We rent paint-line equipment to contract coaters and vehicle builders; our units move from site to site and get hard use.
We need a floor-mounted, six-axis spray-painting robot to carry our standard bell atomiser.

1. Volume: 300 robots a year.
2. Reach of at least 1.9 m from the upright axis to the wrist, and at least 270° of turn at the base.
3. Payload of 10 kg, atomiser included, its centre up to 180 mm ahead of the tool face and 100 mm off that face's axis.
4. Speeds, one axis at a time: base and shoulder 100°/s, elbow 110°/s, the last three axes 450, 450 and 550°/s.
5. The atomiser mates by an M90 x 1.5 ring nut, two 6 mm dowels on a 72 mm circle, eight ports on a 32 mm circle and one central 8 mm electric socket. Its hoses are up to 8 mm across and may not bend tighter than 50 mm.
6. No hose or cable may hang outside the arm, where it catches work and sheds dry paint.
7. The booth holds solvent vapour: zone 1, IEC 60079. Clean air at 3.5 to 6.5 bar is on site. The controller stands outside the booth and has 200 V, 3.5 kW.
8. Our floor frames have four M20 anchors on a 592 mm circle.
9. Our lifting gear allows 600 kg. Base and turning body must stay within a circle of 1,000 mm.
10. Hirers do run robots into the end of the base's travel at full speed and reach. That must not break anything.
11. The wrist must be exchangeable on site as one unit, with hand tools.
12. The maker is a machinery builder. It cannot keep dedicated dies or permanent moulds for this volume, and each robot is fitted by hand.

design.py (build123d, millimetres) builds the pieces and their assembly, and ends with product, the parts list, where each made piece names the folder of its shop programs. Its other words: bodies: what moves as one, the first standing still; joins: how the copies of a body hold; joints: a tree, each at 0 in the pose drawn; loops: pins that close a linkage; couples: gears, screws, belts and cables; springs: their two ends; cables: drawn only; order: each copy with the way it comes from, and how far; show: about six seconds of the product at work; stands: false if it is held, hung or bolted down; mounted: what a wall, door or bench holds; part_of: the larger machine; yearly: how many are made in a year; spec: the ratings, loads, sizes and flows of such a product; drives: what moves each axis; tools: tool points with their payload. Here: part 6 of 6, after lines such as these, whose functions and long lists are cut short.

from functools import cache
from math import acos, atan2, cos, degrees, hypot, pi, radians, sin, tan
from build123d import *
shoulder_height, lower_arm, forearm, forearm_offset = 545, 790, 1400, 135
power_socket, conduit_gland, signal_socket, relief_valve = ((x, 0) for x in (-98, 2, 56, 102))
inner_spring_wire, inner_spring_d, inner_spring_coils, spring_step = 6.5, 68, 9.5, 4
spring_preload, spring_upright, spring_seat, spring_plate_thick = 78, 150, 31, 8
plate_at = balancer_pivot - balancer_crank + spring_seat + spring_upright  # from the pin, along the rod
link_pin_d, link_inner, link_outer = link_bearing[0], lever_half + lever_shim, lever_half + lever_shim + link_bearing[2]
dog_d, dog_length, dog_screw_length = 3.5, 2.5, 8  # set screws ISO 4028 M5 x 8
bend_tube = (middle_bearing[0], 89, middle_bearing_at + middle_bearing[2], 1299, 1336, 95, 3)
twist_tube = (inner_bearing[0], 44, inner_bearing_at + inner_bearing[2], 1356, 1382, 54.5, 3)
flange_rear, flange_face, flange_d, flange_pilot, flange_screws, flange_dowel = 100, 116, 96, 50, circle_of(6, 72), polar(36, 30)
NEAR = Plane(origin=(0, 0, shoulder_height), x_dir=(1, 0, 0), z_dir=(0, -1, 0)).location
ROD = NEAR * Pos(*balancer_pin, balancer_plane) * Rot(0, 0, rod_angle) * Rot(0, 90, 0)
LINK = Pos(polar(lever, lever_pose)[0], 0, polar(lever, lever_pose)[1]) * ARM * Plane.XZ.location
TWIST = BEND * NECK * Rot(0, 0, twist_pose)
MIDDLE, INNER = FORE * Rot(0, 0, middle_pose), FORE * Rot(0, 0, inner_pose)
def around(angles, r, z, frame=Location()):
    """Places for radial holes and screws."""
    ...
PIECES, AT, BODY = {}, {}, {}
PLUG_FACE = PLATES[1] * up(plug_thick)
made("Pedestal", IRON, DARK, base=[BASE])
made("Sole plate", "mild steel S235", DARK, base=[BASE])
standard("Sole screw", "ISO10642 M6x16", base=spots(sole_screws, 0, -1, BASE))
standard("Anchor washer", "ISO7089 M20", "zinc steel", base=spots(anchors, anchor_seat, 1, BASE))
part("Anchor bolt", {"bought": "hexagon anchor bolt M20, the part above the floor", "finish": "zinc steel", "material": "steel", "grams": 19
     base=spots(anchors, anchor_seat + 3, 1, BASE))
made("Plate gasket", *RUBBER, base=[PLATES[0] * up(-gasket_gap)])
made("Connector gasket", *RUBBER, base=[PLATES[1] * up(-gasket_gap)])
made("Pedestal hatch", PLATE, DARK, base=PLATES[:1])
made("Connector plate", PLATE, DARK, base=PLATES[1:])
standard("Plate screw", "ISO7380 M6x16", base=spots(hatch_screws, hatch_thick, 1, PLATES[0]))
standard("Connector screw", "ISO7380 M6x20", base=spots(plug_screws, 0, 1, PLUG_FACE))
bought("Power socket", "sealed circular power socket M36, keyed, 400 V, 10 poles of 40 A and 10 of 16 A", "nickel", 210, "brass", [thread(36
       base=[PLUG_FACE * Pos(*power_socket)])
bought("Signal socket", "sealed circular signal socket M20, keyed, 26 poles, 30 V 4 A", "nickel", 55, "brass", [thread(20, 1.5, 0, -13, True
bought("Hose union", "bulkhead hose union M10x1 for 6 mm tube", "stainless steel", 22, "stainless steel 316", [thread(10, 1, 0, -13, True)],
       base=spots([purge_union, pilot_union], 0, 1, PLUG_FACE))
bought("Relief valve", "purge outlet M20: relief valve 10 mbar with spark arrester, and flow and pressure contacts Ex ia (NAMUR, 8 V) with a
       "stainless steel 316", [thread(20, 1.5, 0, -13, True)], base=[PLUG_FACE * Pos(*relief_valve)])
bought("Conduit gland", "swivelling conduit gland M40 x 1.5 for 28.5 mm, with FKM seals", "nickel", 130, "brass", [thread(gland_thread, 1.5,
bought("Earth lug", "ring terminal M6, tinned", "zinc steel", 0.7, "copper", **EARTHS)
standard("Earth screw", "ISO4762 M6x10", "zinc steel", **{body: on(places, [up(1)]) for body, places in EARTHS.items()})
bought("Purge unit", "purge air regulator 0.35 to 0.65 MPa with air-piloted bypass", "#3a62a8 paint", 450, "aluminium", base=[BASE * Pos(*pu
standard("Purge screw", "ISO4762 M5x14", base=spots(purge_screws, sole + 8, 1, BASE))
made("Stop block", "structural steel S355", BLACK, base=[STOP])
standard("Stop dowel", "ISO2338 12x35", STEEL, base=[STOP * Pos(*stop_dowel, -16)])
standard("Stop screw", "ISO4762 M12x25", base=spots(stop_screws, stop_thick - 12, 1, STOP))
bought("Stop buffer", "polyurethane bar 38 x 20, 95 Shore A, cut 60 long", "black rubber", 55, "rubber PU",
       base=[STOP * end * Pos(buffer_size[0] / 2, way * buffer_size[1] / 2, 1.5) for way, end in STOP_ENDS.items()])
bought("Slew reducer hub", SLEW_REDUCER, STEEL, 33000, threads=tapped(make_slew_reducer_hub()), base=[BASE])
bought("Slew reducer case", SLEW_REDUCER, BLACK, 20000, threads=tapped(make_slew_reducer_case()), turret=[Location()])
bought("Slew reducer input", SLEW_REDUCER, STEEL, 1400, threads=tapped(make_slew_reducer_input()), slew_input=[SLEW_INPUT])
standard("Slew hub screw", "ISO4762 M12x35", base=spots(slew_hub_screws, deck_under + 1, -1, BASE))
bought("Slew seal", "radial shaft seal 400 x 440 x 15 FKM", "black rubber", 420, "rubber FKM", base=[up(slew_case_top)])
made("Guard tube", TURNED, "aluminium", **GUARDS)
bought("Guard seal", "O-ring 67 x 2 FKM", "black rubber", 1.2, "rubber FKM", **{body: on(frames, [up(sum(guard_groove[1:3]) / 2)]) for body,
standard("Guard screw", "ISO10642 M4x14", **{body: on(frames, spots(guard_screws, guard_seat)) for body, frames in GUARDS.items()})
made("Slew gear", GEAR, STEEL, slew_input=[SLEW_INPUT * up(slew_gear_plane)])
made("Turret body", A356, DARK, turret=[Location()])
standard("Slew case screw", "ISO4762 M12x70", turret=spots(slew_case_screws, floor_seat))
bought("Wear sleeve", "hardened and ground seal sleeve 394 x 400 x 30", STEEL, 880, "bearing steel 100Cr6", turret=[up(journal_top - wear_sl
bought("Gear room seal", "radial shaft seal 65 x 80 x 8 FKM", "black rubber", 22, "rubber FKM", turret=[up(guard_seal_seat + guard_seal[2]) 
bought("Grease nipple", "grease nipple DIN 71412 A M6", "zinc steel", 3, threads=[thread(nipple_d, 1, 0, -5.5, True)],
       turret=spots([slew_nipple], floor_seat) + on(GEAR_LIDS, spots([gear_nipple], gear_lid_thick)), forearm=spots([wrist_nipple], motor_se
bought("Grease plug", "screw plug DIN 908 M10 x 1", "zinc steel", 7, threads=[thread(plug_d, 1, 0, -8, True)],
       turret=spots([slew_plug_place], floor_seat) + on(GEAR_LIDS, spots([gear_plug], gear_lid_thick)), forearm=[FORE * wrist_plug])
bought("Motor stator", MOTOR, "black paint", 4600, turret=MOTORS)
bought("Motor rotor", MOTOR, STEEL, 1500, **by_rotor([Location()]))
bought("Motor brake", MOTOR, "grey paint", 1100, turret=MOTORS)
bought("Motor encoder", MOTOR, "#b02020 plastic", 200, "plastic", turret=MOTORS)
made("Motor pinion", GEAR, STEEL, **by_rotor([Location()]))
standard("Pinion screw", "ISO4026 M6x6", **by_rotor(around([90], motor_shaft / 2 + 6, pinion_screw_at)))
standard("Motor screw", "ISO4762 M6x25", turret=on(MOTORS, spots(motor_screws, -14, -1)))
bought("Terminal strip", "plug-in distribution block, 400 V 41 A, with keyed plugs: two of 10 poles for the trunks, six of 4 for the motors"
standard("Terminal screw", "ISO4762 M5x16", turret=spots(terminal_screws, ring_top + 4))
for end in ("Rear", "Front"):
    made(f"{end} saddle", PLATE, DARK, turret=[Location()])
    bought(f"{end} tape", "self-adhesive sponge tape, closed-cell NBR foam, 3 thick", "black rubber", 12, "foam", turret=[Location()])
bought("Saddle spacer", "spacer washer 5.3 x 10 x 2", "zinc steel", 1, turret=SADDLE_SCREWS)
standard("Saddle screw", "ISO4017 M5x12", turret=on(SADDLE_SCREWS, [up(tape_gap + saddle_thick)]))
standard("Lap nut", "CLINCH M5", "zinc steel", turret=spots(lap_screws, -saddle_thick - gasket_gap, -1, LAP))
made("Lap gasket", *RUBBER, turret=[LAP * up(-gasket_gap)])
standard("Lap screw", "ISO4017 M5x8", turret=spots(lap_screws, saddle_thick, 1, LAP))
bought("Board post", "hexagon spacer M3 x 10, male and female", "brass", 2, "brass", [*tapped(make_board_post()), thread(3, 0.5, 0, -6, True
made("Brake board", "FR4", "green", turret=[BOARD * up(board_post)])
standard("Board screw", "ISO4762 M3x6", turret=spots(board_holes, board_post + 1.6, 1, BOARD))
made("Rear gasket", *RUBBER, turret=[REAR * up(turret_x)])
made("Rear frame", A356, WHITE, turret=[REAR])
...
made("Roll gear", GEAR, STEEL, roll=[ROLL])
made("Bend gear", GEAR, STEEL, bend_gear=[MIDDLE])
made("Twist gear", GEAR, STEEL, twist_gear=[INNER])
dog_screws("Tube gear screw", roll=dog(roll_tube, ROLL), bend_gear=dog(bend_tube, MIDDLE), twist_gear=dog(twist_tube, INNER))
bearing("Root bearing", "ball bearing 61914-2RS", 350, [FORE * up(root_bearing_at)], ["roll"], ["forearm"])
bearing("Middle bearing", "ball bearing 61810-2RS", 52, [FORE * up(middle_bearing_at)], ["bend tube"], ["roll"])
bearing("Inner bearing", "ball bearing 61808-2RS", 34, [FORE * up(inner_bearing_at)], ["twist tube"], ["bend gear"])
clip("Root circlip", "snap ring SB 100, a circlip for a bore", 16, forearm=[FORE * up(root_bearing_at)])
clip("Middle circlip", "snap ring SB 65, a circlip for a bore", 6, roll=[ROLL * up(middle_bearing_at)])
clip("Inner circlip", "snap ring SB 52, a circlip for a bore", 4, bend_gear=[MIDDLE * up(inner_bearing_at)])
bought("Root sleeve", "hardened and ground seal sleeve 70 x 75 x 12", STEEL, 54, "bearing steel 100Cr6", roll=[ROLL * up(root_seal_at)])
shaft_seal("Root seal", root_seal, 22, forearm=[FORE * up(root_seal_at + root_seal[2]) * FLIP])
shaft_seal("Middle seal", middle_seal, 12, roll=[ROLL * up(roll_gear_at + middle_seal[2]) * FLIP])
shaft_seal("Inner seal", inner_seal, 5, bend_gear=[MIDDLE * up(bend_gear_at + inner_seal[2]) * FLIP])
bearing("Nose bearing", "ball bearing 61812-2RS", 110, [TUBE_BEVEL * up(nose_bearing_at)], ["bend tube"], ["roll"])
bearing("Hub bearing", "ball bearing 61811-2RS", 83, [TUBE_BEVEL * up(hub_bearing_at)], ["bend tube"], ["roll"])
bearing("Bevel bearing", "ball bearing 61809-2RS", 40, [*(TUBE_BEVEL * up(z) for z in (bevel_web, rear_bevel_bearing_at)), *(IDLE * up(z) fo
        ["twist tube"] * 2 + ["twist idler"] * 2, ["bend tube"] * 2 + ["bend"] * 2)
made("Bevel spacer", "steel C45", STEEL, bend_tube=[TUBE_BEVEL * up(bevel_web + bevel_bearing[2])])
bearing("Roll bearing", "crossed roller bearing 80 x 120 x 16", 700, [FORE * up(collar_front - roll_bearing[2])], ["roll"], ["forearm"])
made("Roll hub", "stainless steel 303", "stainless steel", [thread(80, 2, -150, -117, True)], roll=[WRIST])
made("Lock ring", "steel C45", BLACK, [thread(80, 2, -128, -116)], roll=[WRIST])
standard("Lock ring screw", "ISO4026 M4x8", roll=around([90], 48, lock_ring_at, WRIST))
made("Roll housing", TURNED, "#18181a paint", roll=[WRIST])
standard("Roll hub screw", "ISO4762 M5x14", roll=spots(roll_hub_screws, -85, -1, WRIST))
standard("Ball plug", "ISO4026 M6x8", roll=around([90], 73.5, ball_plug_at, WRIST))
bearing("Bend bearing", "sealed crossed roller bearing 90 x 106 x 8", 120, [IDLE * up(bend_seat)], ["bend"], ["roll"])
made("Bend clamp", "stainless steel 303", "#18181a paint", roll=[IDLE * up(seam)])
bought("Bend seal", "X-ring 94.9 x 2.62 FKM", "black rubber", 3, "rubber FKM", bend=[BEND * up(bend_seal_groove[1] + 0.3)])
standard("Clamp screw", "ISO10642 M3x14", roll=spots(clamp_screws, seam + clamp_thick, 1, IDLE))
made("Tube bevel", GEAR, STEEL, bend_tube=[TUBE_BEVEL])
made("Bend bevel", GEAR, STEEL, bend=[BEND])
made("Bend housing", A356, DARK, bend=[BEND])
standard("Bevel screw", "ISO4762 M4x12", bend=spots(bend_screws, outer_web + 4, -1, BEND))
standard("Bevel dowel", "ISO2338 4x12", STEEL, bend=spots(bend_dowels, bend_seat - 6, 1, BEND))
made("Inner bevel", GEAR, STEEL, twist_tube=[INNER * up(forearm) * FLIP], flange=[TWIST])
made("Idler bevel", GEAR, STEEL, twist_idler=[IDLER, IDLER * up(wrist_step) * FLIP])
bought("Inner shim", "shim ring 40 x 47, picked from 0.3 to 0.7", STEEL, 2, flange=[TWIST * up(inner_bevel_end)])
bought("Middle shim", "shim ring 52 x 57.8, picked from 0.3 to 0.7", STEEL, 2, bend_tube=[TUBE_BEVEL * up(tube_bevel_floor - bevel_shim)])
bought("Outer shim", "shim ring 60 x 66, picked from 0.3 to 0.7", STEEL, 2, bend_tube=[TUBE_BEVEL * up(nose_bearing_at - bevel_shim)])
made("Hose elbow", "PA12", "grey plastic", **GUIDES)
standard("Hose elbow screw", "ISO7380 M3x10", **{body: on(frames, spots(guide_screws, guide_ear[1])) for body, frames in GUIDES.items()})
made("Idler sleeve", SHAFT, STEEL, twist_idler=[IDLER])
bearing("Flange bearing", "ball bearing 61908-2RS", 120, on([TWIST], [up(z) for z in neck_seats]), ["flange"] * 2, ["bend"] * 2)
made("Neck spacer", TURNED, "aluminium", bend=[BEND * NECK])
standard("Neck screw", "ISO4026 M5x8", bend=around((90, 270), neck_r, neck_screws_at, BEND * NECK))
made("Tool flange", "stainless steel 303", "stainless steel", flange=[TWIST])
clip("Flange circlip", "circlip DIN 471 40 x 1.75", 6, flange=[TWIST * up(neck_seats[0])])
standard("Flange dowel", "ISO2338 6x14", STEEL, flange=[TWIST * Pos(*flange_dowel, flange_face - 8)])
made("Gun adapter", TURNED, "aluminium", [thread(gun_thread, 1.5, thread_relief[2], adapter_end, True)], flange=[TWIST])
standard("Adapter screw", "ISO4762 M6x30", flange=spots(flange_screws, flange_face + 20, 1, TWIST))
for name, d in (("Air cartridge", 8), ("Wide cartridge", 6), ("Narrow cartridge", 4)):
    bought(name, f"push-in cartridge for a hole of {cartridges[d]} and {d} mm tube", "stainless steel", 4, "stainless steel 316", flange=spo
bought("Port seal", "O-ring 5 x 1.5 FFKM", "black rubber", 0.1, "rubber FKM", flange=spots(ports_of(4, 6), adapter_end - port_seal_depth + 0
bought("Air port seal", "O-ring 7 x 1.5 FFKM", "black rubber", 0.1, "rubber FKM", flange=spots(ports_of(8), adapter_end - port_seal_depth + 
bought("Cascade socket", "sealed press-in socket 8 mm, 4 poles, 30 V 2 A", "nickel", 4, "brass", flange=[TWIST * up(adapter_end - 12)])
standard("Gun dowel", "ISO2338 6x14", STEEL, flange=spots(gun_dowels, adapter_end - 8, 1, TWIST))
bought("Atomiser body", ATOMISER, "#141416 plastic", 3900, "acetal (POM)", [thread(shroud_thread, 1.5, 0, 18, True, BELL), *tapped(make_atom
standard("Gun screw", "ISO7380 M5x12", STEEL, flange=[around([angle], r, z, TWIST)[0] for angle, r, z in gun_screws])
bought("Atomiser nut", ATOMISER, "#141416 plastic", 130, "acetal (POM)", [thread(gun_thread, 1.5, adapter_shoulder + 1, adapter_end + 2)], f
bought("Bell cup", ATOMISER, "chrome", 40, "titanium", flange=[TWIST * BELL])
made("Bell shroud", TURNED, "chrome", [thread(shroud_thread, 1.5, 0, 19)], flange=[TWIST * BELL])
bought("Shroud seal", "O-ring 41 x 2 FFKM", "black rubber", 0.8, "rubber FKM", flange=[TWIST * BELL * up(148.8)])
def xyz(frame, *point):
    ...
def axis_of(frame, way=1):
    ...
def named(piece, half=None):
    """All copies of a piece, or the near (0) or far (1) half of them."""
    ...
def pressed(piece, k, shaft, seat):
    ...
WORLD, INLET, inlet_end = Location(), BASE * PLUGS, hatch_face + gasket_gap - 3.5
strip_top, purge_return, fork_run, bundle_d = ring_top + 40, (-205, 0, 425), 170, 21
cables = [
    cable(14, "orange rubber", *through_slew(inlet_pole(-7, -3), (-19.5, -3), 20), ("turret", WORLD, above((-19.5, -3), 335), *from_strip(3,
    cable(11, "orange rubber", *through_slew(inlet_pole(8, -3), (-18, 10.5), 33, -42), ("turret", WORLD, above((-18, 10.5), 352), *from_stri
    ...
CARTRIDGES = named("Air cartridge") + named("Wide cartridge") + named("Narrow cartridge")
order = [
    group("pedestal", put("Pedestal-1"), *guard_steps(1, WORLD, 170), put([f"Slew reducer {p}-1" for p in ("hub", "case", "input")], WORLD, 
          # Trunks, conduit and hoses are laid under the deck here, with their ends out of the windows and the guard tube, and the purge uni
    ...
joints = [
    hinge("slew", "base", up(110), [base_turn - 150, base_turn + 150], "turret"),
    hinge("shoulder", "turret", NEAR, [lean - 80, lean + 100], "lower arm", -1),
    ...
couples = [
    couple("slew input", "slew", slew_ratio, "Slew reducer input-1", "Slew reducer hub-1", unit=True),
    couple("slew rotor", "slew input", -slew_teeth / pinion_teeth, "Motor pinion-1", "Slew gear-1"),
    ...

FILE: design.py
# Bearing seats are k5 and N7, and are drawn at the ring's own size where a shoulder or the opposite bearing holds it
# So are the wear sleeve, which is shrunk on by 0.25, the root's seal sleeve, pressed on by 0.05, and the gun adapter's cartridges and socket, which grip by barbs
# All screws, sockets and unions go in with a locking thread sealant, and the machined faces round the purged rooms that have no gasket get liquid sealant
joins = [
    ["Slew seal-1", "Pedestal-1", "press"], ["Roll seal-1", "Collar cap-1", "press"],
    *([seal, "Arm foot-1", "press"] for seal in named("Drum seal")), *([pin, "Turret body-1", "press"] for pin in named("Cheek dowel")),
    *([pin, "Arm foot-1", "press"] for pin in named("Arm dowel")), *([pin, "Arm head-1", "press"] for pin in named("Fork dowel")), ["Flange dowel-1", "Tool flange-1", "press"],
    *([bush, "Spring seat-1", "press"] for bush in named("Rod bush") + named("Trunnion bush")),
    *([pin, "Bend housing-1", "press"] for pin in named("Bevel dowel")), *([nut, "Rear saddle-1", "press"] for nut in named("Lap nut")),
    *([plug, "Gear cheek-2", "press"] for plug in named("Blanking plug")), *([f"{end} tape-1", f"{end} saddle-1", "glue"] for end in ("Rear", "Front")),
    *([spacer, f"{'Rear' if k < 4 else 'Front'} saddle-1", "glue"] for k, spacer in enumerate(named("Saddle spacer"))), ["Lap gasket-1", "Rear saddle-1", "glue"],
    ["Right grommet-1", "Gear cheek-1", "press"], ["Left grommet-1", "Gear cheek-2", "press"], ["Fork grommet-1", "Fork plate-1", "press"], ["Left grommet-2", "Fork plate-2", "press"],
    ["Stop dowel-1", "Pedestal-1", "press"], *([buffer, "Stop block-1", "glue"] for buffer in named("Stop buffer")), ["Wear sleeve-1", "Turret body-1", "press"],
    *([seal, seat, "press"] for seal, seat in zip(named("Gear room seal"), ["Turret body-1", *named("Gear lid")])),
    *([seal, "Drive housing-1", "press"] for seal in ["Twist seal-1", *named("Elbow seal")]), ["Wrist seal-1", "Bend housing-1", "press"],
    ["Root seal-1", "Forearm tube-1", "press"], ["Root sleeve-1", "Roll tube-1", "press"], ["Middle seal-1", "Roll gear-1", "press"], ["Inner seal-1", "Bend gear-1", "press"],
    ["Sleeve dowel-1", "Arm foot-1", "press"], *([pin, "Shoulder sleeve-1", "press"] for pin in named("Balancer dowel")), ["Balancer pin-1", "Balancer crank-1", "press"],
    ["Bridge dowel-1", "Crank web-1", "press"], ["Crank pin-1", "Crank web-1", "press"], ["Crank pin-1", "Elbow crank-1", "press"], *pressed("Crank bearing", 1, "Crank web-1", "Arm foot-1"),
    *(join for k, pin in enumerate(("Lever", "Crank", "Crank", "Lever"), 1) for join in pressed("Link bearing", k, f"{pin} pin-1", f"Elbow link-{(k + 1) // 2}")),
    *([held, "Forearm tube-1", "press"] for held in ("Drive housing-1", "Collar-1", *named("Forearm dowel"))), *pressed("Root bearing", 1, "Roll tube-1", "Forearm tube-1"),
    *([held, "Gun adapter-1", "press"] for held in ("Cascade socket-1", *named("Gun dowel"), *CARTRIDGES)),
    *([bush, "Drive housing-1", "glue"] for bush in ["Pinion bush-1", *named("Motor bush")]), ["Roll gear-1", "Roll tube-1", "glue"], *pressed("Pinion bearing", 1, "Roll pinion-1", "Pinion bush-1"),
    *([pin, "Balancer wall-1", "press"] for pin in named("Trunnion pin")),
    *(join for k in (1, 2) for join in ([f"Idler stud-{k}", f"Gear cheek-{k}", "press"], *pressed("Idler bearing", k, f"Idler stud-{k}", f"Idler gear-{k}"),
                                        *pressed("Elbow bearing", k, f"Elbow pin-{k}", "Drive housing-1"), *pressed("Flange bearing", k, "Tool flange-1", "Bend housing-1"),
                                        *pressed("Bevel bearing", k, "Inner bevel-1", "Tube bevel-1"))),
    *pressed("Foot bearing", 1, "Elbow crank-1", "Arm foot-1"), ["Roll bearing inner-1", "Roll hub-1", "press"],
    *pressed("Middle bearing", 1, "Bend tube-1", "Roll gear-1"), *pressed("Inner bearing", 1, "Twist tube-1", "Bend gear-1"),
    *pressed("Nose bearing", 1, "Tube bevel-1", "Roll hub-1"), *pressed("Hub bearing", 1, "Tube bevel-1", "Roll hub-1"), *pressed("Bend bearing", 1, "Bend housing-1", "Roll housing-1"),
    *pressed("Bevel bearing", 3, "Idler bevel-1", "Bend bevel-1"), *pressed("Bevel bearing", 4, "Idler bevel-2", "Bend housing-1"),
    *([bevel, "Idler sleeve-1", "glue"] for bevel in named("Idler bevel")), ["Inner bevel-2", "Tool flange-1", "glue"],
]

product = {
    "name": "Six-axis spray-painting robot",
    "yearly": 300,

    "pieces": PIECES,
    "bodies": {body: [name for piece in PIECES for name, owner in zip(named(piece), BODY[piece]) if owner == body] for body in ["base", *(joint["moves"] for joint in joints)]},
    "joins": joins,
    "joints": joints,
    "loops": [*({"between": [link, "forearm"], "at": xyz(LINK, 0, lower_arm, way * (link_outer - 10)), "axis": axis_of(NEAR)} for link, way in (("link", 1), ("left link", -1))),
              {"between": ["balancer rod", "lower arm"], "at": xyz(ROD), "axis": axis_of(NEAR)},
              # No hinges: retaining compound and a set screw fix each of these gears on its tube, which lies in another and so turns with every axis before it too
              *({"between": [f"{name} gear", f"{name} tube"], "at": xyz(pin), "axis": axis_of(pin)}
                for name, tube, frame in (("bend", bend_tube, MIDDLE), ("twist", twist_tube, INNER)) for pin in around([0], tube[0] / 2 - dog_length / 2, tube[5], frame))],
    "couples": couples,
    "springs": [{"copy": copy, "from": ["spring seat", xyz(SWIVEL, 0, 0, spring_seat + step)], "to": ["balancer rod", xyz(ROD, 0, 0, plate_at - step)]}
                for copy, step in (("Balancer spring-1", 0), ("Inner spring-1", spring_step))],
    # Torques: the motors' 6.4 and 1.27 N m through 212, 169, 41.5, 37.8 and 34.1 to 1, at 80% on the main axes and 90% in the wrist; the amplifiers cut them to what reducers and bevels bear.
    # Stretched out with 10 kg the arm weighs 1400 N m about the shoulder: the links take 590 of it to the elbow's reducer and the springs 120, which leaves 690 to the shoulder's drive.
    "drives": [
        {"joint": "slew", "by": ["Motor stator-1", "Motor rotor-1"], "rated": 965, "peak": 2900, "speed": 100, "brake": True},
        {"joint": "shoulder", "by": ["Motor stator-2", "Motor rotor-2"], "rated": 865, "peak": 2450, "speed": 100, "brake": True},
        {"joint": "elbow", "by": ["Motor stator-3", "Motor rotor-3"], "rated": 865, "peak": 2450, "speed": 110, "brake": True, "with": "shoulder"},
        {"joint": "roll", "by": ["Wrist stator-1", "Wrist rotor-1"], "rated": 47, "peak": 110, "speed": 450, "brake": True},
        {"joint": "bend", "by": ["Wrist stator-2", "Wrist rotor-2"], "rated": 43, "peak": 100, "speed": 450, "brake": True, "with": "roll"},
        {"joint": "twist", "by": ["Wrist stator-3", "Wrist rotor-3"], "rated": 20, "peak": 35, "speed": 550, "brake": True, "with": "bend"},  # with the roll too
    ],
    "tools": [{"on": "Tool flange-1", "at": xyz(TWIST, 0, 0, flange_face), "payload_kg": 10}],
    "cables": cables,
    "order": order,
    "show": [
        {"move": {"shoulder": 50, "elbow": 45, "slew": -35}, "seconds": 1.2},
        {"move": {"slew": 35, "roll": 25, "bend": -30, "twist": 20}, "seconds": 1.1},
        {"move": {"shoulder": 72, "elbow": 70}, "seconds": 0.6},
        {"move": {"slew": -35, "roll": -40, "bend": 30, "twist": -30}, "seconds": 1.1},
        {"move": {"shoulder": 92, "elbow": 98}, "seconds": 0.6},
        {"move": {"slew": 35, "roll": 25, "bend": -30, "twist": 20}, "seconds": 1.1},
        {"move": {"slew": 0, "shoulder": 0, "elbow": 0, "roll": 0, "bend": 0, "twist": 0}, "seconds": 1.4},
    ],
    "stands": False,
    "part_of": "paint booth",
    "mounted": ["Sole plate-1", *named("Anchor bolt")],
    "spec": {"grams": 500000, "volts": 200, "watts": 3500,
             # the purge air, from where the return hose ends; up to there it runs in hoses, as paint and atomiser air do
             "flows": [{"of": "air", "bar": 0.01, "in": xyz(WORLD, *purge_return), "out": xyz(PLUG_FACE, *relief_valve, 38), "bore": 8}]},
}
